Warehouse hands, builders' merchants and hospital porters lift sacks, crates and equipment all day, and their backs and arms wear out first. They need a battery-powered exoskeleton, worn like a rucksack, that helps the waist to straighten and the arms to lift. It must let them walk, stoop and reach between lifts.

We sell through dealers, who fit each set to its wearer, demonstrate it and repair it at their own bench. One size must therefore suit nearly everyone, and a small stock of spares must cover most repairs. The hand ends must take the M4 hooks and sack grippers that dealers already sell. Sets work in loading bays and yards, in dust and splashing water.

We mill, turn and assemble in-house. Regular suppliers do castings, textiles, forgings, circuit boards, sheet metal, springs, mouldings, gears, printing, extrusions, foam and heat treatment.

| Need | Target or limit |
|---|---|
| Sets a year | 200 |
| Load in both hands | 50 kg at most |
| Rated help at each hip and each shoulder | 51 N m |
| Hip speed, to follow a brisk walk | at least 150°/s, battery nearly flat |
| Powered hand lift, trunk upright | at least 150 mm |
| Wearers' height | 1.60 to 1.90 m |
| Width as worn, at the widest setting | 650 mm at most |
| Mass with battery | 8.4 kg at most |
| Supply and running time | 36 V; 4 h at 120 lifts an hour |
| Loaded hands after a power loss | sink at 0.2 m/s at most |
| Stop, in reach of either hand | category 0 of IEC 60204-1, without software |
| Protection | IP54 |
| Cost | €4,500 to build, for a retail price of €11,000 |

## Design

**What 50 kg asks of the joints**

Each hand takes 25 kg, or 245 N. Held half a metre ahead of the hips, the whole load asks 245 N m of the back. Two hips at 51 N m give 102 N m, about 40% of that. This is help, not replacement, and the wearer's back still does the rest.

A frame down to the floor would take the weight off the legs as well. The thigh links, struts and cuffs already come to about 1.65 kg, and shanks and feet would add about as much again. The mass limit has no room for that, so the load rests on the belt and the wearer's legs carry it.

**Lifting the hands: boom or winch**

A winch on the back with a 25 mm drum radius needs only 6 N m and could lift from the floor. But its rope runs under load beside the neck, and a failed winch lets the load go all the way down. I choose a short boom above each shoulder with a strap hanging from its tip.

The tip lies 142 mm from the axis. Over 90° it falls from 135 mm above the axis to 45 mm below it, so the hands move 180 mm. Stooping gives the rest of the way to the floor. The level boom asks 245 N × 0.142 m = 35 N m, inside the 51 N m rating. The boom is milled from 7075. Its 15 × 5 mm blade bears about 125 MPa near the hub.

**One drive in four places**

Hip and shoulder have the same rating, so one drive serves all four joints. That makes 800 gear sets a year instead of two lots of 400, and a dealer stocks one set of inner parts.

A motor in line with the output would add its 23 mm to each hip and bring the widest setting from 570 to about 617 mm, just where the arms hang. I put the motor beside the output, 72 mm away, in a flat pod.

**Why 113 to 1**

The motor is a bought frameless one, 60 mm across with a 10 mm stack, giving 0.5 N m continuously. At 91% efficiency, 51 N m needs at least 112:1. At 30 V its 4,000 rpm falls to 3,330, and 150°/s then allows 133:1 at most. Three spur stages of 13:70, 13:63 and 15:65 give 113:1.

Without the third stage, the first two give 26:1. The motor would need four times the torque, and so a stack of about 42 mm. A strain-wave reducer would be more compact, but four of them in every set would dominate the bought parts, and the cost aim rules them out.

The last wheel's teeth carry 51 N m / 32.5 mm = 1,570 N. Contact pressure is estimated at 1,300 MPa, so the gears are hobbed in 16MnCr5 and case-hardened. The 76 N m peak is for moments only.

The output turns in a 40 × 52 mm thin-section bearing and a 17 × 26 mm one, 27 mm apart. The hip loads them most. At rated torque the thigh's push, 51 N m / 0.32 m = 160 N, acts about 142 mm inboard of the pod's face and puts some 1,070 N on the larger bearing. The last gear mesh adds about 1,000 N, against a rating of 3.4 kN. Two rubber bumpers inside each pod end the travel. The lever's hub closes the pod with 0.7 mm of play, which keeps fingers out.

**Letting a load down without power**

A holding brake in each shoulder would add mass that I don't have. Instead the driver board closes the motor's windings through a resistor when it is stopped or unpowered. The load then sinks at an estimated 50°/s, or 0.12 m/s at the hand, onto a bumper. A bridge in the hip's switch plug keeps that circuit off, so the wearer can walk with a dead battery.

The stop is a current loop through two latching mushroom heads, the power button and all four drives. The heads are 30 mm across and stand on the front of the shoulder straps. A gloved hand can miss the small knob on each hip and the button under each shoulder pod, and the wearer's shoulder leaves no room for a larger one there. Any of them breaks the loop, and the motors lose their supply with no processor involved.

**From shoulder to thigh, for 1.60 to 1.90 m**

Over 300 mm of body height, the trunk between hip and shoulder grows by about 87 mm and the thigh by about 74 mm. The posts slide 100 mm in 20 mm notches, and the thigh struts 108 mm in 27 mm steps. Clamp screws give 25 mm of width on each side.

Each post is a 7075 tube, 20 mm outside and 17 mm at its foot, with a 13 mm bore for the hip's cable. A hand's load ahead of it gives 49 N m at the thinner part, or about 150 MPa. Below it runs a 28 × 6 mm rail. At a notch 24 mm remains, and 44 N m gives 77 MPa; the notch's shape raises this to an estimated 185 MPa.

The struts are oval 6063 tubes, sawn, milled and drilled. The cuff pushes on the thigh inboard of them, so both tubes stay closed against twist.

**Covers, frame and soft parts at 200 a year**

Pod covers, housings and back boxes are powder-printed in PA12. At 200 sets their many handed shapes would never pay for moulds. The lumbar shell is a plain tray with 1.5° of draft, and is the one moulded piece.

Flat frame pieces are laser-cut, and those with bores and seats are milled. The lifting straps, shoulder straps and belt are two plies of webbing folded round pins or bars, so that no stitch hole carries the end load alone. The grip plate has an M4 thread for the dealers' hooks.

**Cables that follow the adjustments**

One 5 mm cable runs to each drive. The hip's cable goes down the post and lies in a rolling loop, which moves 50 mm for the post's 100. The battery cable keeps its spare length in the hood, where an elastic cord draws it in through a soft wiper. The mushroom heads' leads are stitched along the shoulder straps and end on the main board. The drive cables are pulled through before their contacts go into the plug shells.

**Building it and opening it again**

Each gear train is built in its lid and lowered into the greased case. The drives then join the guides, posts and brackets. The hip's cable is laid, clipped and plugged before the post housings close over it. Both sides bolt to the lumbar beam; the upper beam, back boxes, pads and belt follow. Pod covers go on after the last plugs, then the shoulder straps, to which the mushroom heads' cases are sewn, and the battery last. The heads' leads are soldered to the main board before the hood's lid closes, and the heads hang from them until then. At the bench, three or four screws free a cover and expose the driver board. Two jacking threads lift the gear lid off its dowels.

**Against the brief**

- **Volume:** met in the choice of processes, which need only one injection mould.
- **Hand load:** to be tested. The level boom needs 35 of 51 N m, and boom, post and rail stay under 190 MPa by calculation, but the whole frame has yet to carry 50 kg.
- **Rated torque:** to be tested. 51.5 N m is calculated, a margin of 1% that rests on the gears' efficiency and on the closed pod shedding the motor's heat. If either falls short, the motor's stack must grow.
- **Hip speed:** to be tested. 177°/s is calculated at 30 V, without the further drop under load.
- **Hand lift:** met, 180 mm.
- **Wearers:** missed. Posts and struts adjust by more than the body grows, but the boom's clearance over the tallest wearer's shoulder is small. Each post needs one more 20 mm notch, to keep a loaded boom off that shoulder; the rail, the cables' spare loops and the shoulder straps' spare ends must grow with it. For 120 mm of travel the hip cable's loop must roll 60 mm, and it has room for about 50. Started 10 mm lower, it would meet a screw boss and the wall of the inner housing, so loop and housing have to be worked out together.
- **Width:** met, 570 mm at the widest.
- **Mass:** missed. The estimate is 9.6 kg, of which the four drives take 4.1 kg. The excess of 1.2 kg equals over a quarter of the drives, and I know no cheap way to shed it. Would the buyer take 9.7 kg? The 0.1 kg on top is my guess for the longer rails and the gaskets.
- **Running time:** to be tested. Ten cells in series give 36 V and hold 108 Wh, or 27 W over four hours. A lift takes about 205 J of work, so 120 an hour need some 11 W at 60% efficiency. The circuit boards take up to 9 W more. Holding a load also draws current, since there is no brake, and about 7 W are left for that and for walking. This use has to be worked out before release, and the battery enlarged if it is too small.
- **Sinking speed:** to be tested, 0.12 m/s estimated.
- **Stop:** to be tested. Each shoulder strap carries a latching mushroom head, wired into the loop without software. A trial must show that either hand finds one at once, and that a sack held against the chest doesn't press it: the heads stand 47 mm off the straps.
- **IP54:** missed. Outputs have lip seals, and the hood has a soft wiper round the sliding battery cable. Beside the gear case each hip cover would leave a gap of about 4 mm, open toward the wearer; an inner rim narrows it to 0.4 mm, with a 6 mm slot for the 5 mm cable. But the covers have no gaskets. Those of the pods must keep out what passes the hub's 0.7 mm of play, seal round the cable, and still go on over the plugs. The hood's must also close the slots above its cable grommets. The battery's lid and plug have no seals either. All of these have to be worked out; dust and spray tests follow.
- **M4 hooks:** met, by the M4 thread through each 6 mm grip plate.
- **Cost:** not costed. The shared drive, spur gears and printed covers serve it, but the €4,500 isn't shown until every piece is priced.
- **Walking, stooping and reaching:** to be tested. The hips turn 25° back and 130° forward from the pose as drawn. How far the straps let the hands reach is still to be worked out.
- **Spares:** not shown. The drives share their inner parts, but covers, booms and links are handed, and the dealers' list has yet to be drawn up.

The thigh link also needs a fatigue test: the edge of a screw hole at its hinge pin is estimated at up to 265 MPa. Pulsating from nil, that equals about 170 MPa reversed, above the 160 MPa or so that handbooks give 7075-T6 for long life. I must work out the link's life first, and thicken it round the hole if that is too short.

The model below doesn't have the extra notch and the gaskets, and I won't release it without both. The mass waits for the buyer's answer.

design.py (build123d, millimetres) builds the pieces and their assembly, and ends with product, the parts list, where each made piece names the folder of its shop programs. Its other words: bodies: what moves as one, the first standing still; joins: how the copies of a body hold; joints: a tree, each at 0 in the pose drawn; stops: copies that meet at the end of a range; loops: pins that close a linkage; couples: gears, screws, belts and cables; springs: their two ends; cables: drawn only; order: each copy with the way it comes from, and how far; show: about six seconds of the product at work; stands: false if it is held, hung or bolted down; along: threaded on before the wire is fixed; slings: cloth or cord fast to two bodies; carries: the load of its use; yearly: how many are made in a year; spec: the ratings, loads, sizes and flows of such a product; drives: what moves each axis; tools: tool points with their payload. Part 1 of 5:

FILE: design.py
"""Waist and arm assist exoskeleton: two hip drives, two shoulder booms, one battery."""

import cmath
import functools
import math

from build123d import *


# Pieces of one side are drawn for the wearer's left, with X up or along the pod, Y across and Z outward.

# ---------------------------------------------------------------- skeleton
HIP_AXIS = (204, -14, 380)  # on the hip pod's inner face
SHOULDER_AXIS = (166, -18, 882)  # on the shoulder pod's inner face
LEAN_BACK, LEAN_IN = 10, 7  # hip pod and post
POD_PITCH = 21  # shoulder pod, nose up
RAIL_X = 173.5  # middle of the post rail
STRUT_RAKE, STRUT_SPLAY = 5, 1  # thigh strut, forward and outward at the knee
UPPER_Z, LUMBAR_Z = 786, 388  # middles of the two cross beams
UPPER_Y, LUMBAR_Y = 84, 130  # floors of their channels
HIP_RANGE, BOOM_RANGE = (-25, 130), (0, 90)  # from the pose as drawn, between the bumpers; at its lowest the boom lies 9 above the top of the shoulder
ABDUCTION, CUFF_SWING = 25, 15  # each way from the middle
POST_TRAVEL, THIGH_TRAVEL, WIDTH_TRAVEL = 100, 108, 25  # for wearers of 1.60 to 1.90 m, but the posts still lack one notch of 20
PAYLOAD = 50  # kg, in both hands
WALL = 1.8  # printed covers
LEAD = 0.4  # lead-in of seats and spigots
PITCH = {2.5: 0.45, 3: 0.5, 4: 0.7, 5: 0.8}  # ISO coarse threads
CLEAR = {2.5: 2.9, 3: 3.4, 4: 4.5, 5: 5.5}
TAPPING_PILOT, TAPPING_CLEAR = 2.3, 3.3  # for 2.9 screws in nylon
CABLE_D = 5  # supply and bus in one sheath
WEB_PLY, SEAM_GAP = 2, 0.15  # loaded straps are two plies of one length of webbing, folded round their bars and stitched all along
WEB_T, EYE_FULL, EYE_NECK = 2 * WEB_PLY + SEAM_GAP, 3, 14  # how far from its fold's middle an eye keeps its width, and where its plies meet

# ---------------------------------------------------------------- drive: output axis at the origin, Z = 0 on the pod's inner face
MOTOR_X = 72
MOTOR_D, MOTOR_GAP_D, MOTOR_ROTOR_D, MOTOR_BORE = 60, 43, 41.8, 33
STACK_Z, STACK, END_WINDING, MOTOR_RIM = -6, 10, 4.5, 1.8
STAGES = ((0.5, 13, 70, 0.4), (0.8, 13, 63, 0.4), (1, 15, 65, 0.4))  # module, pinion, wheel, pinion's shift: 113 to 1 in all
BACKLASH = 0.06  # of the module, off each gear
CENTRES = [m * (a + b) / 2 for m, a, b, _ in STAGES]
SECOND_BEARING = -11.3  # direction from the output axis to the second layshaft
_second = cmath.rect(CENTRES[2], math.radians(SECOND_BEARING))
_span = MOTOR_X - _second
_first = _second + CENTRES[1] * _span / abs(_span) * cmath.exp(1j * math.acos((CENTRES[1] ** 2 + abs(_span) ** 2 - CENTRES[0] ** 2) / (2 * CENTRES[1] * abs(_span))))
OUTPUT, SECOND, FIRST, MOTOR = (0, 0), (_second.real, _second.imag), (_first.real, _first.imag), (MOTOR_X, 0)
B624, B696, B6901, B6803, B6808 = (4, 13, 5), (6, 15, 5), (12, 24, 6), (17, 26, 5), (40, 52, 7)  # bore, outside, width
JOURNAL, HOUSED = 0.005, 0.02  # the bearings are pressed on their shafts, k5, and slide into their seats, H7
SEAL = (40, 47, 4)
BACK_Z, BACK_T = 2.1, 1.5
CAP_Z, BOSS_Z, WEB_Z, MOTOR_TOP, DECK_Z, FLOOR_Z, LID_Z = -14, -12, 8, 9.3, 14, 16.5, 37.7
LID_T, BOARD_Z, BOARD_T, MAGNET_TOP = 2, 46.6, 1.2, 44.6
CASE_R, CASE_WALL, CASE_CORNER = 36, 1.8, (70, 24, 12)
MOTOR_BOSS_R, LOBE_R, FILLET = 32.5, 4.2, 3.2
MOUNT_SCREWS = [(94, 26.5), (48, 25), (48, -25), (94, -26.5)]
MOUNT_DOWELS = [(MOTOR_X, 34.3), (MOTOR_X, -34.3)]
LID_SCREWS = [(21, 32.6), (76.5, 29.5), (76.5, -29.5), (21, -32.6)]
LID_DOWELS, LID_JACKS = [(40, 32.4), (60, -32.4)], [(35, 32.4), (65, -32.4)]  # two of the lid's screws jack it off its dowels
BOARD_SCREWS = [(19, 17), (76, 17), (76, -17), (19, -17)]
BACK_SCREWS = [(36.5, 22), (36.5, -22)]
COVER_PAD, COVER_SCREW_Z, NOSE_SCREWS, TAIL_SCREW_Z = 2, 12.3, (110, 158, 180, 202, 250), 20.3
LEAD_HOLE, CABLE_ENTRY, SOCKET_AT, SWITCH_SOCKET_AT = (89.5, -13), (103, 16.5), (88.5, 0.9), (9, 18.5)
PLUG_HOLE = 12  # passes an MR30 or an XT30 plug
STOP_ANGLE, BUMPER_R, BUMPER = 25, 32.5, 8  # the end stop's two bumpers: direction of their faces from the motor's, their middles' radius, and the cube's edge
DISC_R, DISC_PLAY, DISC_WEB = 36.5, 0.7, 2  # the levers' hubs close the pods
LUG_R, LUG_SPAN, LUG_Z = 27, 22, 7.5  # their lugs run inside the pods: inner radius, degrees, top
ROTOR_BEARING_Z = -11
FIRST_PINION_Z, FIRST_WHEEL_Z, FIRST_HUB_TOP = (17.5, 22.5), (18, 22), 24
SECOND_PINION_Z, SECOND_WHEEL_Z = (30.5, 37.4), (30.9, 37.2)
THIRD_PINION_Z, THIRD_WHEEL_Z = (16.8, 30.9), (17, 30.5)
WHEEL_WEB_TOP, WHEEL_RIM_D = 20.5, 56
FIRST_HOLES, SECOND_HOLES = (11.5, 7), (15.8, 11)  # lightening holes: circle's radius, diameter
HUB_SEAT, FIRST_SEAT, SECOND_SEAT, ROTOR_NECK = 5, 8, 13, 5.5  # the first wheel slides past the neck into mesh
LIGHT_PRESS, PRESS = 0.02, 0.03  # on the two small seats, and on the second layshaft
END_FLOAT = 0.15  # over the bearings in lid and cap
HUB_KEY, FIRST_KEY, SECOND_KEY = (2, 6, 1.2, 5.9), (2, 6, 1.2, 20.5), (3, 6, 1.8, 34.3)  # DIN 6885: width, length, depth in the shaft, middle
FLANGE_Z, FLANGE_PCD, PILOT_D, OUTPUT_BORE, OUTPUT_BORE_END = -1, 32, 20, 15, 28
FLANGE_SCREWS = [(FLANGE_PCD / 2 * math.cos(math.radians(a)), FLANGE_PCD / 2 * math.sin(math.radians(a))) for a in range(30, 390, 60)]
FLANGE_DOWELS = [(FLANGE_PCD / 2, 0), (-FLANGE_PCD / 2, 0)]
CAP_GROOVE = (16, 2, 4.5)  # in the output shaft's bore: diameter, from, to
MAGNET = (4, 3)  # magnetised across its diameter
OUTPUT_MAGNET_DROP = 0.6  # aluminium shunts none of its field, so the output's magnet lies further from its chip than the rotor's
DRIVER_BOARD = (-12, 94, 22)  # from, to, half width

# ---------------------------------------------------------------- pod covers
SHOULDER_POD, HIP_POD = (39, 40.5), (42, 42)  # radius at the output end, half width at the motor end
POD_END, POD_CORNER = 109, 32
CROWN = [(35, 0, 0), (40.8, 0.7, 2.6), (46, 3.9, 6), (50, 9.6, 11), (53, 17, 18)]  # height, inset, inset at the motor end, for the board
CROWN_INSIDE = [(35, WALL, WALL), (40.4, 2.4, 4.3), (44.9, 5.2, 7.2), (48.5, 10.3, 11.7), (50.9, 17, 17.8)]
CROSS_X, CROSS_ANGLE, CROSS_WIDTH, CROSS_DEPTH = 31, 36, 18, 0.9
SKIRT_STEP = (36, 13.5)  # the hip cover's skirt is cut back from this X, up to this Z
SWITCH_AT, SWITCH_SIZE, SWITCH_TRAVEL = (13, 12), (26, 8, 5.5), 14  # down: stop; middle and up: two strengths of help
TAIL_DIMPLES = (15, -15)  # beside the shoulder cover's tail screw
SEAM_Z, SEAM, FLUTE = 34, (0.6, 0.4), (94, 50, 5, 0.6)  # the line under the crown: height; width and depth; the flute under the hip's switch: from and through these degrees, radius, depth
CHIN, CHIN_TOP, FAIRING_FRONT = [(4, -39), (45, -50.5), (70, -42.5), (76, -40)], 15, ((30, -55), (12, 45))  # under the shoulder pod; the fairing's front leaves a finger room beside the lowered boom
STOP_BUTTON, STOP_KEY, STOP_BUTTON_AT = (10, 12, 12), (7, 2.5, 1.5), (20, 7.5)  # barrel, its depth, bezel; key, its height, travel; along the chin, and Z

# ---------------------------------------------------------------- boom, strap and hand piece, from the shoulder axis
BOOM_TIP, BOOM_T, BOOM_HUB_R, BOOM_RIB = (135, 45.5), 5, 27, 3
BOOM_REAR, BOOM_FRONT = 28, 43
STRAP_Z, STRAP_Y = -10.1, (BOOM_REAR + BOOM_FRONT) / 2
HANGER_T, HANGER_X, HANGER_BAR, HANGER_SLOT, HANGER_RIM = 3, 72, 5, (7.5, 17.4), 3  # the strap hangs on the bar of a plate that has the boom's outline
HANGER_TILT = math.degrees(math.atan2(BOOM_TIP[1] - STRAP_Y, BOOM_TIP[0] - HANGER_X))  # the bar is square to the line from the pin, and so lies level under load
STRAP_PIN, STRAP_BUSH = ((14, 1.5), (7.95, 6.8), (5.98, 7.5)), 6.5  # head, shank and spigot: diameter, length
HANGER_EYE = 11  # the bush turns on the pin; the hanger lies loose on the bush, and leans 11 degrees each way with the hand
GRIP_T, GRIP_Y, GRIP_EDGE = 6, 38, -7.5
LUG_T, LUG_TOP, LUG_SLOT, LUG_FOOT, LUG_RIM = 3, -332.8, (-344, -338.8), -363, 3.5
LUG_AT, STRAP_ROOM = GRIP_EDGE - LUG_T / 2, 6  # the lug's middle; room each side of it for the strap's eye
STRAP_LINE = [(HANGER_X - 0.1, STRAP_Z), (-35, STRAP_Z, 400), (-150, 3, 400), (-262, 3, 200), (-312, LUG_AT, 30), (LUG_SLOT[1], LUG_AT)]  # X, Z, radius
GRIP_OUTLINE = [(LUG_SLOT[0], GRIP_EDGE), (LUG_SLOT[0], -0.5, 1), (-328.5, -0.5, 1.5), (-358, 24, 34), (-423, 22, 4), (-423, GRIP_EDGE, 4)]  # X, Z, radius
GRIP_SCREWS, HAND_SCREWS, GRIP_EYE = [(-349, GRIP_Y), (-358, GRIP_Y)], [(-366, -1), (-408, -1)], (-403, 13)
WRIST_X, WRIST_T, WRIST_SLOT_Z, WRIST_SLOT_W = (-399, -374), 1.5, -1, 5  # a strap that wraps the hand and the plate's edge, and takes the lift
WRIST_Z = WRIST_SLOT_Z - (WRIST_SLOT_W - WRIST_T) / 2
WRIST_PATH = [(44, WRIST_Z - 1.6), (53, WRIST_Z - 1.6, 4.4), (59.6, -51, 18.4), (17.6, -51, 16.4), (17.6, WRIST_Z, 10), (54.4, WRIST_Z, 6), (61.5, -52.6, 20), (16, -52.6, 18), (16, -18)]  # Y, Z, radius
HAND_MIDDLE, HAND_TIP, HAND_EGG = (-385, 41, -21), (-454, -29), (58, 92, 44, 24)  # half lengths above and below, half width, half depth
HAND_RIBS = [((-350, -1), (-367, -1)), ((-406, -1), (-412, -1))]  # bear on the grip plate
HAND_RIM, HAND_FLAP = ((34, -70), (38, -7)), -414  # the shell is open behind this line: Y, Z; its inner flap ends at this X
HAND_WALL, HAND_YAW, HAND_TILT, THUMB = 3.2, 13, 4, (-352, -38, 21, 14.5)  # thumb hole: X, Z, half axes

# ---------------------------------------------------------------- post: origin where the hip axis crosses the rail's middle
RAIL_W, RAIL_T, RAIL_FOOT, RAIL_PLAY = 28, 6, 76, 0.1
NOTCH_X, NOTCH_PITCH, NOTCH_W, NOTCH_DEPTH = 200, 20, 5.9, 4  # round at the root, which lies in the tension edge
STOP_X, GUIDE_TOP, GUIDE_HALF, GUIDE_WAIST, GUIDE_BACK, GUIDE_BOSS, LEG_T = 205, 218, 20.5, 18, 6.5, 11, 6  # inside the housing
RAIL_GROOVE, STOP_PIN_Z = 2.4, (1, 9)  # the stop pin's groove lies on the neutral axis
HEAD_X, HEAD_Z, HEAD_R, HEAD_LONG, HEAD_LUG, HEAD_COLLAR = 224, -10.5, 11.5, 38, 20, 8
HEAD_SCREWS = (14, 30)
POST_FROM, POST_STEP, POST_TO, POST_LOW_D, POST_D, POST_BORE = 8, 80, 168, 17, 20, 13  # bore
LATCH_PIVOT, LATCH_SWING, LATCH_T, SPRING_X, SPRING_SEATS, SPRING_D = (170, -23), 10, 5.8, 150, (-15.5, -29), 5.4  # behind the lever
RAIL_COVER_T, SPRING_WIRE, SPRING_FREE = 2, 0.7, 18.5  # 11 N as fitted
RAIL_SCREW_Y = 17.3
RAIL_SCREWS = [(x, way * RAIL_SCREW_Y) for x in (213, 118) for way in (1, -1)]
INNER_SCREWS, OUTER_SCREWS = [(158, RAIL_SCREW_Y), (126, -RAIL_SCREW_Y)], [(170, 0), (140, 0)]
INNER_DIMPLES = [(176, 15), (192, 15), (118, -21), (139, -21), (198, -21)]
HOUSING = (106, 224, -31, 26, -27, 13)  # X, Y and Z, from and to, along the hip pod
BIGHT_X, BIGHT_Y = 150, (7, -24)  # the hip cable's rolling loop, inside the inner housing: its middle and its two legs
CLIP_AT, CLIP, CLIP_REACH = (185, -9, 9.5), (10, 1.2, 4.4), (10.5, 15.5)  # its P-clip: the screw's foot; band, thickness, hole; from the cable to the screw and to the end
TONGUE_SCREWS, TONGUE_Z = [(16, 9), (16, -9)], (4.5, 12)
HIP_PLATE_T, HIP_PLATE_NOSE, ARM_SCREWS_Y, BELT_SCREWS = 5, 51, (50, 72), [(5, 46), (-33, 46)]  # a driver passes the hip cover
HIP_PLATE_HOLES, HIP_PLATE_WINDOW = [(32, -56), (29, -82), (-22, -65), (-15, -80), (-11, -56)], (-32, -4, 0, 33)  # the window lies ahead of the way that the thigh's moment takes

# ---------------------------------------------------------------- shoulder bracket: origin on the motor cap's plane, level with the upper beam
BRACKET_Y, BRACKET_T, BRACKET_FOOT, SOCKET_TOP, SOCKET_Z = 50, 6, -54, -14, (-22.5, 7)
BRACKET_FRONT, END_PLATE_T, END_SCREWS = 30, 3, (19, -6, -16, -47)
BAR_SCREWS, GUARD_Z, GUARD_SCREWS, GUARD_T, GUARD_BEND = [(6.5, -13), (-6.5, -13)], 4.5, [(4, 20), (4, -4)], 3, 17
SOCKET_SCREWS = (141, 159)  # along the post

# ---------------------------------------------------------------- cross beams, bars and boxes
BAR_W, BAR_T, BAR_FROM, CLAMP_X = 25, 5, 12, (45, 68)  # slots and clamp screws
BEAM = (150, 34, 6.5, 4.5)  # length, height, web, rails
BEAM_SCREW_X = 66
INSERTS = {3: (4, 6), 4: (5, 8)}  # heat-set, by thread: outside, length
BEAM_SCREWS = [(way * BEAM_SCREW_X, z) for way in (1, -1) for z in (19, -19)]
ARM_T, ARM_BEND_R, ARM_END_Y, SIDE_SCREWS_X = 6, 51, 42, (100, 118)
BACK_BOX = (86, 110, 744, 812)  # half width, rear, bottom, hood's underside
HOOD = (84, 170, 836, 28)  # half width, rear, top, corner radius
HOOD_SCREWS = [(77, 88), (-77, 88), (48, 163), (-48, 163)]
BOX_SCREWS = [(78, 97), (-78, 97), (15, 103), (-15, 103)]
MAIN_BOARD, MAIN_BOARD_AT, MAIN_BOARD_T = (104, 56), (0, 112, 823), 1.6
MAIN_SCREWS = [(30, -23), (-30, -23), (-30, 23), (12, 23)]  # the last stands clear of the battery cable's loop
MAIN_SOCKETS_Y, BUTTON_PADS, BUTTON_AT = (-15, 3), (-43, 22), (-67, 146)
GRIP_HOLE, SIDE_GRIPS_Y = 8, (94.5, 105.5)  # grommets that grip the cables
BATTERY_GUIDE, STORE_CLIP, STORE_Z = (0, 160.5), (-18, 122), 816.6  # the battery cable slides in its guide and is held at the far end of its spare loop, under the board
STORE_POSTS, STORE_CORD = [(67, 87), (-55, 87)], 1.5  # an elastic cord, round the first post and looped over the second, draws the loop back
SIDE_BOX = (89, 129, 80, 112, 770, 838.5)
ARCH_ROWS = [(30, 2), (50, 11), (72, 19), (95, 21), (115, 20), (130, 15), (144, 12)]  # x, height
ARCH_Y, ARCH_HALF = 93, 21
LUMBAR_BOX, LUMBAR_CORNERS = (97, 84, 305, 446), (44, 12)  # half width, front, bottom, top; radii below and above
MOULD_WALL, DRAFT, FRONT_T, RIB_T, RIB_X = 2.2, 1.5, 2, 2.5, 22
BACKING = (80, 312, 420)  # the lumbar pad's curved seat: half width, bottom, top
DOCK = (88, 142, 342, 433)  # half width, rear, bottom, top
HOOK_X, HOOK_FOOT, DOCK_LIP, DOCK_LEAD = (15, 18, 22), 356, 427, 3  # the battery slides down onto the dock
CATCH_ROOT, CATCH_Z, CATCH_BITE = 409, 429, 1.5  # about 8 N on the tab frees it
BATTERY, BATTERY_Z, BATTERY_SPLIT = (148, 24, 108), 395, 20
CELL_D, CELL_LONG, CELL_PITCH, CELL_X, CELL_FOOT, TAB, END_TAB = 18.5, 65, 18.8, 5, -42, (8, 27, 0.3), 14  # IEC 18650
BATTERY_SCREWS, BMS, BMS_X = (-32, 24), (56, 16, 4), 40  # protection board
HOLDER_WALL, HOLDER_TOP, HOLDER_ARM, HOLDER_BITE, HOLDER_LIP = 1.5, 12, (6.2, 7.9, 7), 0.7, 2  # the battery plug's latch; its arms: X from and to, width; about 14 N on each frees it
BATTERY_DIMPLES = [(x, z) for x in (50, -50) for z in (35, -35)]

# ---------------------------------------------------------------- power button, from its data sheet
PANEL_PUSH_BUTTON_BARREL = 12  # barrel thread, major diameter
PANEL_PUSH_BUTTON_HEAD = 14  # head diameter
PANEL_PUSH_BUTTON_HEAD_H = 1.5  # head height
PANEL_PUSH_BUTTON_BUTTON = 9  # button diameter
PANEL_PUSH_BUTTON_RAISE = 0.3  # how far the button stands above the head
PANEL_PUSH_BUTTON_TRAVEL = 1.5  # button travel
PANEL_PUSH_BUTTON_THREAD_L = 12  # threaded length behind the panel's front
PANEL_PUSH_BUTTON_DEPTH = 18  # depth behind the panel's front, without the tabs
PANEL_PUSH_BUTTON_TABS = [[-2.5, 0], [2.5, 0]]  # tabs' places, x and y
PANEL_PUSH_BUTTON_TAB_L = 5  # tab length
PANEL_PUSH_BUTTON_NUT = 14  # nut across flats
PANEL_PUSH_BUTTON_PANEL = 2  # panel thickness for which the nut is drawn

# ---------------------------------------------------------------- pads and harness
FOAM_T, FACE_T = 10, 2  # foam and its cloth face
BACK_PAD = (230, 58, 134, 698, 816)  # radius and y of the face, half width, bottom, top
LUMBAR_PAD = (170, 68, 97, 298, 428)
BELT_Z, BELT_PIN, BELT_PIN_AT = (340, 392), (6, 60), (167, -80)  # each band's eye lies round a pin in its anchor
BELT_Y = -101  # two bands that overlap across the front on hook-and-loop tape, for 87 to 116 cm over the hips
TAPE_T, TAPE_W = 1.5, 50  # hook tape on the inner band; the outer band's inner face is loop pile
BELT_LINE = [(145, -90.9), (75, BELT_Y, 400), (-75, BELT_Y, 250), (-BELT_PIN_AT[0], BELT_PIN_AT[1])]
TONGUE_END, ANCHOR_EAR, ANCHOR_FOOT = 35, 5, (37, 12)  # past its last bend; the anchor's ears; its foot: rear edge, thickness
LEDGE_Z, LEDGE_T, LEDGE_HALF = 817, 4, 128
BACK_POST_R, GUSSET_SKIN = 4.5, 0.5  # the back plate's screw posts; their gussets end this far inside the ledge's top and the side wall
HARNESS_X, HARNESS_PIN, HARNESS_EAR = (81, 121), (5, 50), 6  # each shoulder strap's eye lies round a pin in two ears on the ledge
HARNESS_PIN_AT = (60, LEDGE_Z + HARNESS_PIN[0] / 2 + WEB_PLY + 0.4)
LOCK_AT, LOCK, LOCK_SLOTS = (128, -23, 380), (37, 40, 4), ((4.5, 13.5), (-9, 1.5))  # ladder lock behind the belt: its middle, sizes and slots
LOCK_Y, LOCK_Z = LOCK_AT[1:]
HARNESS_LINE = [HARNESS_PIN_AT, (36, LEDGE_Z + WEB_T / 2, 60), (-88, LEDGE_Z + WEB_T / 2, 100), (-88, 595, 70), (LOCK_Y, 543, 25), (LOCK_Y, LOCK_Z + LOCK_SLOTS[0][1])]  # y, z, radius
TAIL_W, TAIL_T, TAIL_Y = 28, 1.5, -83  # sewn to the belt, and drawn through the lock; 110 of spare end
TAIL_FOOT, TAIL_TOP, PLY = 343, LOCK_Z + 8, TAIL_T + SEAM_GAP
LOCK_FRONT, LOCK_REAR = (LOCK_Y + way * (LOCK[2] + TAIL_T) / 2 for way in (-1, 1))
TAIL_FOLD = (LOCK_REAR + PLY - LOCK_FRONT) / 2
TAIL_PATH = [(TAIL_Y, 391), (TAIL_Y, TAIL_FOOT, 20), (LOCK_REAR + PLY, TAIL_FOOT, 14), (LOCK_REAR + PLY, TAIL_TOP, TAIL_FOLD), (LOCK_FRONT, TAIL_TOP, TAIL_FOLD), (LOCK_FRONT, LOCK_Z + 0.3, 2.5), (LOCK_REAR, LOCK_Z - 7.8, 2.5),
             (LOCK_REAR, TAIL_FOOT + PLY, 14 - PLY), (TAIL_Y + PLY, TAIL_FOOT + PLY, 20 - PLY), (TAIL_Y + PLY, 388)]  # y, z, radius
HARNESS_EDGES = [(830, *HARNESS_X), (790, *HARNESS_X), (700, 88, 128), (620, 88, 128), (530, 92, 127), (520, 98, 127), (410, 114, 142), (330, 114, 142)]  # z, x from, x to
SPINE_W, SPINE_T, SPINE_Y = 28, 3, 89
MUSHROOM = (16, 28, 30, 18, 4)  # emergency stop: barrel, its depth; head, its height over the panel, its travel
STOP_CASE, STRAP_STOP_AT = (24, 29), (108, 674)  # diameter and height; x and z on the shoulder strap's front
STOP_LEAD, STOP_GRIP_AT, STOP_PADS = (3, 6), (74, 828), (46, 86.5)  # lead and its grommet's hole; x and z in the hood's front; x and y on the main board

# ---------------------------------------------------------------- thigh: origin on the abduction pin
KNUCKLE_AT, KNUCKLE_R, KNUCKLE_W, LINK_T, HINGE_D = (-49.5, -54.5), 7.5, 22, 6, 8
LINK_BACK, LINK_BACK_R, LINK_BACK_SPAN = 3, 21, (195, 110)  # the cuff's force twists the arm, so it is thicker toward the wearer: by how much; from this radius; from and through these degrees of the hub
HINGE_BUSH = 7.5
TOOTH_SLOT, TOOTH_LONG, FORK_FLOOR, FORK_GAP = 13, 12, -8.8, 24.2  # stops of the free hinge
TUBE_PLAY = 0.3  # of the pockets, over the tubes as drawn
EYE_T, EYE_GROOVE = 8, (-20, 1)  # its groove in the socket: top, depth
SOCKET, SOCKET_FOOT = (37.2, 27, 8), -51  # width, thickness, corner radius
STRUT, STRUT_X = (32, 21, 9, 1.8), (-236, -17)  # width, thickness, corner radius, wall
STRUT_LINE = (3.5, 0.5)  # along its outer face: width, depth
INNER_STRUT, INNER_X = (28, 17, 7, 2.5), (-262, -60)
STRUT_GROOVE, STOP_WASHER = (3.5, 1.5), (3.2, 9, 0.8)  # the stop screw's tip runs in a blind groove, so that both tubes stay closed against torsion
SOCKET_BOLTS, FOOT_BOLTS = [(-23, 6.5), (-23, -6.5), (-46, 6.5)], [(-243, 6.5), (-243, -6.5), (-255, 0)]
HOLE_X, HOLE_PITCH, HOLE_COUNT, HOLE_DISH, THIGH_STOP_X, EYE_SCREW_X = -72, 27, 6, 8.5, -226, -13
FOOT, CUFF_X, FOOT_BOSS, FOOT_NOSE = (36, 27, 4.5), -274, (13, -18.2), 4.5
CUFF_PLATE, CUFF_EDGE_R, CUFF_STOP_R = (102, 50, 11), 3, 14.8  # stop pin
CUFF_PIN = ((24, 2.5), (15.98, 8.6), (9.98, 7.5))  # head, shank and spigot: diameter, length
CUFF_BUSH, CUFF_WEB = (16.04, 18, 4, 24, 1), 6.5  # bore, outside, length, flange and its thickness; the plate between the flanges
CUFF_SCREWS = [(x, y) for x in (45, -45) for y in (18, -18)]
BAND_W, BAND_T, CUFF_TONGUE_T = 72, 3, 2
CUFF_OUT = FOOT_BOSS[1] - CUFF_BUSH[4] - 0.05
CUFF_IN = CUFF_OUT - CUFF_PLATE[2]
CUFF_PATH = [(3, CUFF_IN - BAND_T / 2), (23, CUFF_IN - BAND_T / 2, 7), (44, -85, 90), (42, -157, 70), (19, -201, 20), (-13, -201, 17), (-33, -147, 90), (-33, -80, 90), (-24, CUFF_IN + BAND_T / 2, 9), (-3, CUFF_IN + BAND_T / 2)]  # Y, Z, radius
BAND_PATH = [*CUFF_PATH[:-2], (-27.4, -48)]  # its free end lies on the hook tongue: for thighs of 40 to 54 cm
CUFF_TONGUE_PATH = [(8, CUFF_PATH[5][1]), *CUFF_PATH[5:]]  # inside the band
SHELL_END, SHELL_ROOT, SHELL_TIP = -121, 12, 4  # thickness at root and tip
SHELL_SKIN, SHELL_CELLS, SHELL_CELL_END = 3, 3, -93  # it is a box of three cells, each with a powder hole at both ends
BUTTON_PROUD, BUTTON_TRAVEL = 2.5, 4.7

# ---------------------------------------------------------------- plugs, from their data sheets
DRIVE_SOCKET, MOTOR_SOCKET, BATTERY_SOCKET, SWITCH_SOCKET = (15.6, 7.4, 10, 7.5), (11, 5.2, 8, 6), (10.2, 5.2, 10, 6), (10.8, 4.3, 5, 2.5)  # Micro-Fit 2 x 4, MR30, XT30, JST GH: width, height, depth, and the plug's grip
MICRO_FIT_NOSE, MICRO_FIT_PEG, MICRO_FIT_PEGS, XT30_NOSE, XT30_PITCH, MR30_PITCH, PLUG_PIN = 8.92, 4.6, 4.7, 13.1, 5, 3.5, 1.9  # nose and pegs from the mouth; between the pegs


# ---------------------------------------------------------------- frames, for the left side
def side_frame(x, y, z):
    return Plane((x, y, z), (0, 0, 1), (1, 0, 0)).location


POST = side_frame(RAIL_X, *HIP_AXIS[1:]) * Rot(0, 0, -LEAN_BACK)
HIP_ON_POST = Pos(0, 0, HIP_AXIS[0] - RAIL_X) * Rot(0, LEAN_IN, 0)
HEAD_ON_POST = Pos(HEAD_X, 0, HEAD_Z) * Rot(0, LEAN_IN, 0)
HIP = POST * HIP_ON_POST
LINK_ANGLE = LEAN_BACK - STRUT_RAKE
LINK = HIP * Pos(0, 0, FLANGE_Z - LINK_T / 2) * Rot(0, 0, LINK_ANGLE)
THIGH = LINK * Pos(*KNUCKLE_AT) * Rot(0, STRUT_SPLAY - LEAN_IN, 0)
BOOM = side_frame(*SHOULDER_AXIS)
BOOM_ANGLE = 90 + POD_PITCH
SHOULDER = BOOM * Rot(0, 0, -BOOM_ANGLE)
BRACKET = side_frame(SHOULDER_AXIS[0] + CAP_Z, BRACKET_Y, UPPER_Z)
POD_ON_BRACKET, POST_ON_BRACKET = BRACKET.inverse() * SHOULDER, BRACKET.inverse() * POST * HEAD_ON_POST
HIP_PLATE = side_frame(RAIL_X + TONGUE_Z[0] - HIP_PLATE_T / 2, *HIP_AXIS[1:])
ARM_X = RAIL_X + TONGUE_Z[0] + ARM_T / 2
ARM_PATH = [(BAR_FROM, LUMBAR_Y + ARM_T / 2), (ARM_X, LUMBAR_Y + ARM_T / 2, ARM_BEND_R), (ARM_X, ARM_END_Y)]
BOX_FRONT = UPPER_Y - BEAM[2]
SPINE_PATH = [(102, BACK_BOX[2] + WALL + SPINE_T / 2), (SPINE_Y, BACK_BOX[2] + WALL + SPINE_T / 2, 5), (SPINE_Y, 325, 9), (LUMBAR_Y - BEAM[2] - MOULD_WALL - SPINE_T / 2, 325, 9), (LUMBAR_Y - BEAM[2] - MOULD_WALL - SPINE_T / 2, 425)]
ACROSS = Plane((0, 0, 0), (1, 0, 0), (0, -1, 0))  # sketches in X and Z
ALONG = Plane((0, 0, 0), (0, 1, 0), (1, 0, 0))  # sketches in Y and Z
CUT, KEEP = Mode.SUBTRACT, Mode.INTERSECT


# ---------------------------------------------------------------- sketches and features
def course(corners, closed=False):
    """Straights and arcs through corners (x, y, radius), each as (start, end, angle turned)."""
    spots, arcs = [complex(c[0], c[1]) for c in corners], []
    for k, (corner, spot) in enumerate(zip(corners, spots)):
        if len(corner) < 3:
            arcs.append((spot, spot, 0))
            continue
        come, go = spot - spots[k - 1], spots[(k + 1) % len(spots)] - spot
        turn = cmath.phase(go / come)
        back = corner[2] * math.tan(abs(turn) / 2)
        arcs.append((spot - back * come / abs(come), spot + back * go / abs(go), turn))
    return joined(arcs, closed)


def joined(arcs, closed):
    runs = []
    for arc, after in zip(arcs, arcs[1:] + arcs[:closed]):
        runs += [arc, (arc[1], after[0], 0)]
    return [run for run in runs if abs(run[1] - run[0]) > 1e-6]


def enclosed(runs):
    with BuildSketch() as sketch:
        with BuildLine():
            for start, end, turn in runs:
                middle = (start + end) / 2 - 0.5j * (end - start) * math.tan(turn / 4)
                spots = [(p.real, p.imag) for p in (start, middle, end)]
                ThreePointArc(*spots) if turn else Line(spots[0], spots[2])
        make_face()
    return sketch.sketch


def outline(*corners):
    return enclosed(course(corners, True))


def rectangle(x0, x1, y0, y1, r=0):
    return outline(*[(x, y, r) if r else (x, y) for x, y in ((x0, y0), (x1, y0), (x1, y1), (x0, y1))])


def oval(w, h, r):
    return rectangle(-w / 2, w / 2, -h / 2, h / 2, r)


def discs(points, r):
    with BuildSketch() as sketch:
        with Locations(*points):
            Circle(r)
    return sketch.sketch


def belted(*circles):
    """The outline of a belt round circles (x, y, r), given anticlockwise."""
    normals = []
    for a, b in zip(circles, circles[1:] + circles[:1]):
        span = complex(b[0] - a[0], b[1] - a[1])
        normals.append(cmath.phase(span) - math.acos((a[2] - b[2]) / abs(span)))
    return enclosed(joined([(complex(x, y) + cmath.rect(r, normals[k - 1]), complex(x, y) + cmath.rect(r, normals[k]), (normals[k] - normals[k - 1]) % math.tau) for k, (x, y, r) in enumerate(circles)], True))


def slot(a, b, width):
    return belted((*a, width / 2), (*b, width / 2))


def strip(corners, left, right=None):
    """A band along a course: of one thickness about it, or between two distances to its left."""
    left, right = (left / 2, -left / 2) if right is None else (left, right)
    aside = lambda d: [(a + 1j * d * (b - a) / abs(b - a) * cmath.exp(-0.5j * t), b + 1j * d * (b - a) / abs(b - a) * cmath.exp(0.5j * t), t) for a, b, t in course(corners)]
    return enclosed(joined(aside(right) + [(b, a, -t) for a, b, t in aside(left)[::-1]], True))


def beside(corners, d):
    """The course that runs at the distance d to the left of this one."""
    spots, moved = [complex(*corner[:2]) for corner in corners], []
    ways = [(b - a) / abs(b - a) for a, b in zip(spots, spots[1:])]
    for corner, spot, come, go in zip(corners, spots, ways[:1] + ways, ways + ways[-1:]):
        turn = cmath.phase(go / come)
        spot += 1j * d * come * cmath.exp(0.5j * turn) / math.cos(turn / 2)
        moved.append((spot.real, spot.imag, *[r - d * math.copysign(1, turn) for r in corner[2:]]))
    return moved


def sewn_eye(line, bore, full=EYE_FULL):
    """Corners of a ply that comes along the left of a line, folds round its end, and goes back on its right."""
    end, before, r = complex(*line[-1][:2]), complex(*line[-2][:2]), (bore + WEB_PLY) / 2 + 0.05
    side = ((-EYE_NECK, (WEB_T - WEB_PLY) / 2), (-full, r), (r, r))
    spots = [end + complex(along, way * across) * (end - before) / abs(end - before) for way in (1, -1) for along, across in side[::way]]
    return [(spot.real, spot.imag, r) for spot in spots]


def doubled(line, bore):
    """A band of two plies along a line, with an eye at its end."""
    left, right = (beside(line, way * (WEB_T - WEB_PLY) / 2)[:-1] for way in (1, -1))
    return left + sewn_eye(line, bore) + right[::-1]


def slung(line, bores, fulls, run):
    """A band of two plies along a line, with an eye at each end; the webbing's ends meet on the right, in the middle of that run."""
    left, right = (beside(line, way * (WEB_T - WEB_PLY) / 2) for way in (1, -1))
    a, b = (complex(*corner[:2]) for corner in right[run : run + 2])
    first, last = ((a + b) / 2 + way * 0.3 * (a - b) / abs(a - b) for way in (1, -1))
    return [(first.real, first.imag), *right[run:0:-1], *sewn_eye(line[::-1], bores[0], fulls[0]), *left[1:-1], *sewn_eye(line, bores[1], fulls[1]), *right[-2:run:-1], (last.real, last.imag)]


def sector(r0, r1, start, angle, ends=0):
    """A piece of a ring, anticlockwise from start through that angle; its ends bulge through that many degrees."""
    corners = [cmath.rect(r, math.radians(a)) for r, a in ((r1, start), (r1, start + angle), (r0, start + angle), (r0, start))]
    return enclosed(list(zip(corners, corners[1:] + corners[:1], map(math.radians, (angle, ends, -angle, ends)))))


def blended(sketch, r):
    """The sketch with the radius r of a cutter in its inside corners; with a negative r, in its outside corners."""
    rim = sketch.faces()[0].outer_wire().offset_2d(r).offset_2d(-r)
    face = Face(rim)
    return Sketch([face if face.normal_at().Z > 0 else -face])


def shrunk(sketch, wall):
    """What is left inside a wall."""
    face = Face(sketch.faces()[0].outer_wire().offset_2d(-wall))
    return Sketch([face if face.normal_at().Z > 0 else -face])


def widened(sketch, play):
    return shrunk(sketch, -play)


def layer(sketch, z0, z1, mode=Mode.ADD, on=Plane.XY):
    """Extrudes a sketch between two heights above a plane."""
    extrude(on.offset(z0).location * sketch, amount=z1 - z0, dir=on.z_dir, mode=mode)


def revolved(profile):
    """A body of revolution about Z from corners (r, z, radius)."""
    with BuildPart() as body:
        revolve(ACROSS.location * outline(*profile), Axis.Z)
    return body.part


def on_top(points, z):
    return [Pos(x, y, z) for x, y in points]


def from_below(points, z):
    return [Pos(x, y, z) * Rot(180, 0, 0) for x, y in points]


def facing(point, way):
    return Plane(point, z_dir=way).location


def sink(places, profile, above=0.0):
    """Cuts a round hole of that profile (r, z) at each place, whose Z points out of the work."""
    tool = revolved([(0, above), *([(profile[0][0], above)] if above else []), *profile, *([(0, profile[-1][1])] if profile[-1][0] else [])])
    add([place * tool for place in places], mode=CUT)


def drilled(places, d, depth, above=0.0):
    sink(places, [(d / 2, 0), (d / 2, -depth)], above)


def seat(places, d, depth):
    sink(places, [(d / 2 + LEAD, 0), (d / 2, -LEAD), (d / 2, -depth)])


def point_of(d, depth):
    return [(d / 2, -depth), (0, -depth - 0.3 * d)]


def reamed(places, d, depth):
    """A blind dowel hole with its lead-in, over the drilled hole's point."""
    sink(places, [(d / 2 + 0.3, 0), (d / 2, -0.3), (d / 2, -depth), (d / 2 - 0.1, -depth), *point_of(d - 0.2, depth + 0.7)])


def tapped(places, d, depth, above=0.0):
    """A blind thread, over the tap drill's hole."""
    core = d - PITCH[d]
    sink(places, [(d / 2, 0), (d / 2, -depth), (core / 2, -depth), *point_of(core, depth + 2 * PITCH[d])], above)


def insert_holes(places, thread):
    outside, long = INSERTS[thread]
    drilled(places, outside, long + 2)


def shaft_profile(z0, steps, lead=0.3):
    """Corners (r, z) of a shaft from z0 through steps (diameter, up to z); each seat has a lead-in toward its nearer end."""
    corners, sizes = [], [0, *(d for d, _ in steps), 0]
    for k, (d, z1) in enumerate(steps):
        low, high = (min(lead, (d - other) / 4) if d - other > 0.9 else 0 for other in (sizes[k], sizes[k + 2]))
        corners += [(d / 2 - low, z0), (d / 2, z0 + low)][not low:] + [(d / 2, z1 - high), (d / 2 - high, z1)][: 1 + bool(high)]
        z0 = z1
    return corners


def tip_diameter(stage, wheel):
    module, pinion_teeth, wheel_teeth, shift = STAGES[stage]
    return module * (wheel_teeth + 2 - 2 * shift if wheel else pinion_teeth + 2 + 2 * shift)


def gear(stage, wheel):
    """The involute outline of a stage's wheel or pinion, 20 degrees, with a tooth on +X; its tips run past the blank."""
    module, teeth, shift = STAGES[stage][0], STAGES[stage][1 + wheel], STAGES[stage][3] * (-1 if wheel else 1)
    angle, pitch = math.radians(20), module * teeth / 2
    base, root, tip = pitch * math.cos(angle), pitch + module * (shift - 1.25), pitch + module * (shift + 1.1)
    involute = lambda r: math.sqrt(max((r / base) ** 2 - 1, 0)) - math.acos(min(base / r, 1))
    half = lambda r: (math.pi / 2 + 2 * shift * math.tan(angle) - BACKLASH) / teeth + involute(pitch) - involute(r)
    spot = lambda r, a: (r * math.cos(a), r * math.sin(a), 0)
    start, edges = max(base, root), []
    radii = (start, start + 0.45 * (tip - start), tip)
    for k in range(teeth):
        a, b = k * math.tau / teeth, (k + 1) * math.tau / teeth
        edges += [Edge.make_three_point_arc(*[spot(r, a + way * half(r)) for r in radii]) for way in (-1, 1)]
        edges += [Edge.make_line(spot(tip, a - half(tip)), spot(tip, a + half(tip))), Edge.make_line(spot(root, a + half(start)), spot(root, b - half(start)))]
        if root < start:
            edges += [Edge.make_line(spot(root, a + way * half(start)), spot(start, a + way * half(start))) for way in (-1, 1)]
    return Sketch([Face(Wire(edges))])


def cut_teeth(stage, wheel, span):
    layer(discs([OUTPUT], tip_diameter(stage, wheel) / 2 + 1) - gear(stage, wheel), *span, CUT)


def seen(frame, points, z=0):
    """Points of another frame, in X and Y of this one."""
    return [tuple((frame * Pos(x, y, z)).position)[:2] for x, y in points]


def mirrored(left, about=Plane.XZ):
    with BuildPart() as right:
        add(left)
        mirror(about=about, mode=Mode.REPLACE)
    return right.part


# ---------------------------------------------------------------- drive, the same in all four pods
def gearbox_outline(inset=0.0):
    x, y, r = CASE_CORNER
    return belted((*OUTPUT, CASE_R - inset), (x, -y, r - inset), (x, y, r - inset))


def motor_flange():
    return blended(discs([MOTOR], MOTOR_BOSS_R) + discs(MOUNT_SCREWS, LOBE_R) + discs(MOUNT_DOWELS, 3.2), FILLET)


def nose_screw_places(angles):
    return [Rot(0, 0, a) * Pos(CASE_R, 0, COVER_SCREW_Z) * Rot(0, 90, 0) for a in angles]


def tail_screw_place():
    return Pos(MOTOR_X + MOTOR_BOSS_R - 0.5, 0, TAIL_SCREW_Z) * Rot(0, 90, 0)


def polar(r, angle):
    return r * math.cos(math.radians(angle)), r * math.sin(math.radians(angle))


def end_stop():
    """Between the output and the motor, inside the pod; a bumper lies on each flank."""
    flank = seen(Rot(0, 0, STOP_ANGLE), [(22, -BUMPER), (46, -BUMPER)])
    return outline(*[(x, -y) for x, y in flank], *flank[::-1])


def bumper_place(way):
    return Rot(0, 0, way * STOP_ANGLE) * Pos(BUMPER_R, -way * BUMPER, WEB_Z - BUMPER / 2) * Rot(-90 * way, 0, 0)


def make_bumper():
    """Cast polyurethane, 55 Shore D, 0.9 kN a mm: it takes the rotor's 1.9 J in 2 mm, with 57 N m"""
    with BuildPart() as bumper:
        layer(oval(BUMPER, BUMPER, 0.5), 0, BUMPER)
    return bumper.part


def stop_lugs(angles, face, thick):
    """Two lugs on the hub's face, and a pocket between them, for a lever that stands at these angles on its drive at the ends of its travel"""
    first, second = STOP_ANGLE - min(angles), -STOP_ANGLE - max(angles)
    for start in (first, second - LUG_SPAN):
        layer(sector(LUG_R, DISC_R, start, LUG_SPAN), face, face + LUG_Z - FLANGE_Z)
    layer(sector(22, DISC_R - DISC_WEB, second + 22, (first - second) % 360 - 44, 180), face - thick + DISC_WEB, face, CUT)


def make_gear_case():
    flange, bearing_wall = motor_flange(), B6808[1] / 2 + 2.5
    lugs = [belted((0, 0, 1), *[(*seen(Rot(0, 0, a), [(45, 0)])[0], 6) for a in ends]) for ends in ((107, 113), (155, 205), (247, 253))]
    lugs = blended(blended(discs([OUTPUT], bearing_wall) + lugs, FILLET) & discs([OUTPUT], CASE_R), -1)
    with BuildPart() as case:
        layer(flange, BOSS_Z, DECK_Z)
        layer(blended(discs([OUTPUT], SEAL[1] / 2 + 2.5) + end_stop() + flange, FILLET), 0, WEB_Z)
        layer(blended(flange + [slot((x, y), (MOUNT_SCREWS[1][0], y), 6.4) for x, y in BACK_SCREWS], FILLET), BACK_Z, WEB_Z)  # two cheeks keep fingers from the bumpers
        layer(blended(lugs + rectangle(5, 50, -25.2, 25.2) + flange, FILLET), WEB_Z, DECK_Z)
        layer(blended(gearbox_outline() + flange, FILLET), DECK_Z, FLOOR_Z)
        chamber = blended(gearbox_outline(CASE_WALL) - discs(LID_SCREWS + LID_DOWELS + LID_JACKS, 3), -FILLET)
        layer(gearbox_outline() - chamber, FLOOR_Z, LID_Z)
        tail = tail_screw_place().position.X
        layer(rectangle(tail - 6, tail, -3.5, 3.5, 1), FLOOR_Z, TAIL_SCREW_Z + 3.5)
        # stator bore, room for the end windings, and a pocket round the bearing bosses
        seat(from_below([MOTOR], BOSS_Z), MOTOR_D + 0.05, STACK_Z + STACK - BOSS_Z)
        room = discs([MOTOR], MOTOR_D / 2 - 0.8)
        layer(room, BOSS_Z, MOTOR_TOP, CUT)
        bosses = discs([MOTOR, FIRST], B696[1] / 2 + 2.5) + discs([SECOND], B6901[1] / 2 + 2.5) + outline(MOTOR, FIRST, (35, 15), SECOND)
        layer(blended(room - bosses, -4.2), MOTOR_TOP, DECK_Z, CUT)
        # bearing seats, each with a relief that leaves the inner ring free
        seat(from_below([MOTOR], MOTOR_TOP), B696[1] + HOUSED, B696[2])
        drilled(on_top([MOTOR], FLOOR_Z), 11, FLOOR_Z - MOTOR_TOP)
        for centre, (_, outer, width), relief in ((FIRST, B696, 11), (SECOND, B6901, 20)):
            seat(on_top([centre], FLOOR_Z), outer + HOUSED, width)
            drilled(on_top([centre], FLOOR_Z), relief, width + 0.4)
        seat(on_top([OUTPUT], FLOOR_Z), B6808[1] + HOUSED, B6808[2])
        seat(from_below([OUTPUT], 0), SEAL[1], FLOOR_Z)
        drilled(on_top([LEAD_HOLE], FLOOR_Z), PLUG_HOLE, FLOOR_Z - DECK_Z)
        tapped(from_below(MOUNT_SCREWS, BOSS_Z), 4, 9.5)
        reamed(from_below(MOUNT_DOWELS, BOSS_Z), 3, 6)
        tapped(from_below(BACK_SCREWS, BACK_Z), 2.5, 5.5)
        tapped(on_top(LID_SCREWS, LID_Z), 2.5, 7)
        reamed(on_top(LID_DOWELS, LID_Z), 3, 6)
        tapped(nose_screw_places(NOSE_SCREWS), 2.5, 5.5)
        drilled([tail_screw_place()], 2.5, 6)
    return case.part

def make_gear_lid():
    bearings = ((OUTPUT, B6803, 22), (SECOND, B6901, 20), (FIRST, B696, 11))
    with BuildPart() as lid:
        layer(gearbox_outline(), LID_Z, LID_Z + LID_T)
        for centre, (_, outer, width), _ in bearings:
            layer(discs([centre], outer / 2 + 1.8), LID_Z, LID_Z + width + 0.8)
        layer(discs(BOARD_SCREWS, 2.8), LID_Z, BOARD_Z)
        for centre, (_, outer, width), relief in bearings:
            seat(from_below([centre], LID_Z), outer + HOUSED, width + END_FLOAT)
            drilled(from_below([centre], LID_Z), relief, width + 0.8)
        drilled(from_below([MOTOR], LID_Z), 7, LID_T)
        drilled(from_below(LID_SCREWS, LID_Z), CLEAR[2.5], LID_T)
        drilled(from_below(LID_JACKS, LID_Z), 2.5, LID_T)
        sink(from_below(LID_DOWELS, LID_Z), [(1.8, 0), (1.5, -0.3), (1.5, -LID_T)])
        drilled(from_below(BOARD_SCREWS, LID_Z), 2.5, BOARD_Z - LID_Z)
    return lid.part


def make_motor_cap():
    top = ROTOR_BEARING_Z + B624[2]
    with BuildPart() as cap:
        layer(motor_flange(), CAP_Z, BOSS_Z)
        layer(discs([MOTOR], MOTOR_D / 2) - discs([MOTOR], MOTOR_D / 2 - 1.3), BOSS_Z, BOSS_Z + 1.2)  # spigot in the stator bore
        layer(discs([MOTOR], B624[1] / 2 + 2), BOSS_Z, top)
        seat(on_top([MOTOR], top), B624[1] + HOUSED, B624[2] + END_FLOAT)
        drilled(on_top([MOTOR], top), 9, B624[2] + 0.7)
        drilled(on_top(MOUNT_SCREWS, BOSS_Z), CLEAR[4], BOSS_Z - CAP_Z)
        sink(on_top(MOUNT_DOWELS, BOSS_Z), [(1.8, 0), (1.5, -0.3), (1.5, CAP_Z - BOSS_Z)])
    return cap.part


def magnet_pocket(drop=0):
    top, floor = MAGNET_TOP - 1, MAGNET_TOP - MAGNET[1] - drop
    return [(MAGNET[0] / 2 + 0.025, top), (MAGNET[0] / 2 + 0.025, floor), (0, floor)]


ROTOR_STEPS = [(B624[0] + JOURNAL, ROTOR_BEARING_Z + B624[2]), (HUB_SEAT + LIGHT_PRESS, MOTOR_TOP), (B696[0] + JOURNAL, MOTOR_TOP + B696[2] + 0.2), (ROTOR_NECK, FIRST_PINION_Z[0]), (tip_diameter(0, False), FIRST_PINION_Z[1]), (ROTOR_NECK, MAGNET_TOP - 1)]
ROTOR_PROFILE = [(0, ROTOR_BEARING_Z), *shaft_profile(ROTOR_BEARING_Z, ROTOR_STEPS, 0.2), *magnet_pocket()]
FIRST_STEPS = [(B696[0] + JOURNAL, FLOOR_Z), (FIRST_SEAT + LIGHT_PRESS, FIRST_HUB_TOP), (8.8, SECOND_PINION_Z[0]), (tip_diameter(1, False), SECOND_PINION_Z[1]), (FIRST_SEAT, LID_Z), (B696[0] + JOURNAL, LID_Z + B696[2])]
FIRST_PROFILE = [(0, FLOOR_Z - B696[2]), *shaft_profile(FLOOR_Z - B696[2], FIRST_STEPS, 0.2), (0, LID_Z + B696[2])]
SECOND_STEPS = [(B6901[0] + JOURNAL, FLOOR_Z), (SECOND_SEAT + 0.2, THIRD_PINION_Z[0]), (tip_diameter(2, False), THIRD_PINION_Z[1]), (SECOND_SEAT + PRESS, LID_Z), (B6901[0] + JOURNAL, LID_Z + B6901[2])]
SECOND_PROFILE = [(0, FLOOR_Z - B6901[2]), *shaft_profile(FLOOR_Z - B6901[2], SECOND_STEPS, 0.2), (0, LID_Z + B6901[2])]
FIRST_WHEEL_PROFILE = [(FIRST_SEAT / 2, FIRST_WHEEL_Z[0]), (tip_diameter(0, True) / 2, FIRST_WHEEL_Z[0]), (tip_diameter(0, True) / 2, FIRST_WHEEL_Z[1]), (7.8, FIRST_WHEEL_Z[1]), (7, FIRST_WHEEL_Z[1] + 0.8), (7, FIRST_HUB_TOP), (FIRST_SEAT / 2 + 0.2, FIRST_HUB_TOP), (FIRST_SEAT / 2, FIRST_HUB_TOP - 0.2)]
SECOND_WHEEL_PROFILE = [(SECOND_SEAT / 2, SECOND_WHEEL_Z[0] + 0.3), (SECOND_SEAT / 2 + 0.3, SECOND_WHEEL_Z[0]), (tip_diameter(1, True) / 2, SECOND_WHEEL_Z[0]), (tip_diameter(1, True) / 2, SECOND_WHEEL_Z[1]), (SECOND_SEAT / 2, SECOND_WHEEL_Z[1])]
OUTPUT_WHEEL_PROFILE = [(PILOT_D / 2, FLOOR_Z + LEAD), (PILOT_D / 2 + LEAD, FLOOR_Z), (21.5, FLOOR_Z), (21.5, THIRD_WHEEL_Z[0]), (tip_diameter(2, True) / 2, THIRD_WHEEL_Z[0]), (tip_diameter(2, True) / 2, THIRD_WHEEL_Z[1]),
                        (WHEEL_RIM_D / 2, THIRD_WHEEL_Z[1]), (WHEEL_RIM_D / 2, WHEEL_WEB_TOP + 1), (WHEEL_RIM_D / 2 - 1, WHEEL_WEB_TOP), (PILOT_D / 2, WHEEL_WEB_TOP)]
OUTPUT_STEPS = [(PILOT_D - 0.03, FLANGE_Z), (B6808[0] + JOURNAL, FLOOR_Z), (PILOT_D - 0.03, WHEEL_WEB_TOP + 1), (19, LID_Z), (B6803[0] + JOURNAL, LID_Z + B6803[2]), (8, MAGNET_TOP - 1)]
OUTPUT_PROFILE = [(OUTPUT_BORE / 2, OUTPUT_BORE_END), (OUTPUT_BORE / 2, FLANGE_Z - 4 + LEAD), (OUTPUT_BORE / 2 + LEAD, FLANGE_Z - 4), *shaft_profile(FLANGE_Z - 4, OUTPUT_STEPS, LEAD), *magnet_pocket(OUTPUT_MAGNET_DROP), (0, OUTPUT_BORE_END + 0.3 * OUTPUT_BORE)]
HUB_PROFILE = [(14.7, STACK_Z - 2), (MOTOR_BORE / 2 - 0.32, STACK_Z - 2), (MOTOR_BORE / 2 - 0.02, STACK_Z - 1.7), (MOTOR_BORE / 2 - 0.02, STACK_Z + STACK + 2), (17.5, STACK_Z + STACK + 2), (17.5, 7), (5.2, 7), (5.2, MOTOR_TOP - 0.6), (4.3, MOTOR_TOP - 0.6), (4.3, MOTOR_TOP),
               (HUB_SEAT / 2 + 0.2, MOTOR_TOP), (HUB_SEAT / 2, MOTOR_TOP - 0.2), (HUB_SEAT / 2, 2.5), (14.7, 2.5)]


def pin_profile(head, shank, spigot):
    """A shouldered pin, tapped M4 right through."""
    top = shank[1] + head[1]
    return [(2, -spigot[1]), *shaft_profile(-spigot[1], [(spigot[0], 0), shank, (head[0], top)]), (2, top)]


def key_seat(seat_d, key):
    width, length, depth, z = key
    layer(slot((0, z - (length - width) / 2), (0, z + (length - width) / 2), width), seat_d / 2 - depth, seat_d, CUT, ALONG)


def keyway(bore_d, key, z0, z1):
    width, _, depth, _ = key
    layer(rectangle(0, bore_d / 2 + width - depth + 0.2, -width / 2, width / 2), z0, z1, CUT)


def ring_of(count, r, start=30):
    return [polar(r, start + 360 * k / count) for k in range(count)]


def make_rotor_shaft():
    with BuildPart() as shaft:
        add(revolved(ROTOR_PROFILE))
        cut_teeth(0, False, FIRST_PINION_Z)
        key_seat(HUB_SEAT, HUB_KEY)
    return shaft.part


def make_rotor_hub():
    with BuildPart() as hub:
        add(revolved(HUB_PROFILE))
        keyway(HUB_SEAT, HUB_KEY, HUB_PROFILE[-1][1], MOTOR_TOP)
    return hub.part


def make_first_layshaft():
    with BuildPart() as shaft:
        add(revolved(FIRST_PROFILE))
        cut_teeth(1, False, SECOND_PINION_Z)
        key_seat(FIRST_SEAT, FIRST_KEY)
    return shaft.part


def make_second_layshaft():
    with BuildPart() as shaft:
        add(revolved(SECOND_PROFILE))
        cut_teeth(2, False, THIRD_PINION_Z)
        key_seat(SECOND_SEAT, SECOND_KEY)
    return shaft.part


def make_first_wheel():
    with BuildPart() as wheel:
        add(revolved(FIRST_WHEEL_PROFILE))
        cut_teeth(0, True, FIRST_WHEEL_Z)
        keyway(FIRST_SEAT, FIRST_KEY, FIRST_WHEEL_Z[0], FIRST_HUB_TOP)
        layer(discs(ring_of(6, FIRST_HOLES[0]), FIRST_HOLES[1] / 2), *FIRST_WHEEL_Z, CUT)
    return wheel.part


def make_second_wheel():
    with BuildPart() as wheel:
        add(revolved(SECOND_WHEEL_PROFILE))
        cut_teeth(1, True, SECOND_WHEEL_Z)
        keyway(SECOND_SEAT, SECOND_KEY, *SECOND_WHEEL_Z)
        layer(discs(ring_of(6, SECOND_HOLES[0]), SECOND_HOLES[1] / 2), *SECOND_WHEEL_Z, CUT)
    return wheel.part


def make_output_wheel():
    with BuildPart() as wheel:
        add(revolved(OUTPUT_WHEEL_PROFILE))
        cut_teeth(2, True, THIRD_WHEEL_Z)
        layer(discs(FLANGE_SCREWS, CLEAR[4] / 2) + discs(FLANGE_DOWELS, 2), FLOOR_Z, WHEEL_WEB_TOP, CUT)
    return wheel.part


def make_output_shaft():
    with BuildPart() as shaft:
        add(revolved(OUTPUT_PROFILE))
        layer(discs([OUTPUT], CAP_GROOVE[0] / 2), *CAP_GROOVE[1:], CUT)
        layer(discs(FLANGE_SCREWS + FLANGE_DOWELS, 2), FLANGE_Z, FLOOR_Z, CUT)
    return shaft.part


def make_driver_board():
    x0, x1, half = DRIVER_BOARD
    with BuildPart() as board:
        layer(outline((x0, -half, 14), (x1, -half, 8), (x1, half, 8), (x0, half, 14)), 0, BOARD_T)
        drilled(on_top(BOARD_SCREWS, BOARD_T), 2.7, BOARD_T)
        drilled(on_top([(LEAD_HOLE[0], k * MR30_PITCH - LEAD_HOLE[1]) for k in (-1, 0, 1)], BOARD_T), PLUG_PIN, BOARD_T)
    return board.part


# ---------------------------------------------------------------- pod covers
def pod_outline(pod, inset, tail=None):
    r, half = pod
    x, y = POD_END - POD_CORNER - (0 if tail is None else tail - inset), half - POD_CORNER
    return belted((*OUTPUT, r - inset), (x, -y, POD_CORNER - inset), (x, y, POD_CORNER - inset))


def pod_body(pod, crown):
    with BuildPart() as body:
        loft([Pos(0, 0, z) * pod_outline(pod, *insets) for z, *insets in crown])
        layer(pod_outline(pod, crown[0][1]), 0, crown[0][0])
    return body.part


def pod_cover(pod, angles):
    with BuildPart() as cover:
        add(pod_body(pod, CROWN))
        add(pod_body(pod, CROWN_INSIDE), mode=CUT)
        cross = [Pos(CROSS_X, 0) * Rot(0, 0, way * CROSS_ANGLE) * oval(200, CROSS_WIDTH, 0) for way in (1, -1)]
        layer(pod_outline(pod, 8) - cross, CROWN[-1][0] - CROSS_DEPTH, CROWN[-1][0] + 1, CUT)
        layer(pod_outline(pod, -1) - pod_outline(pod, SEAM[1]), SEAM_Z - SEAM[0], SEAM_Z, CUT)
        places = nose_screw_places(angles) + [tail_screw_place()]
        for place in places:
            layer(discs([OUTPUT], 3), 0, (POD_END - place.position.X if place.position.X > 0 else pod[0] - CASE_R) - 0.6, on=Plane(place))  # pad under each screw
        sink([place * Pos(0, 0, COVER_PAD) for place in places], [(2.5, 0), (CLEAR[2.5] / 2, 0), (CLEAR[2.5] / 2, -COVER_PAD)], 6)
    return cover.part


SHOULDER_SCREWS, HIP_SCREWS = (180, 202, 250), (158, 202)
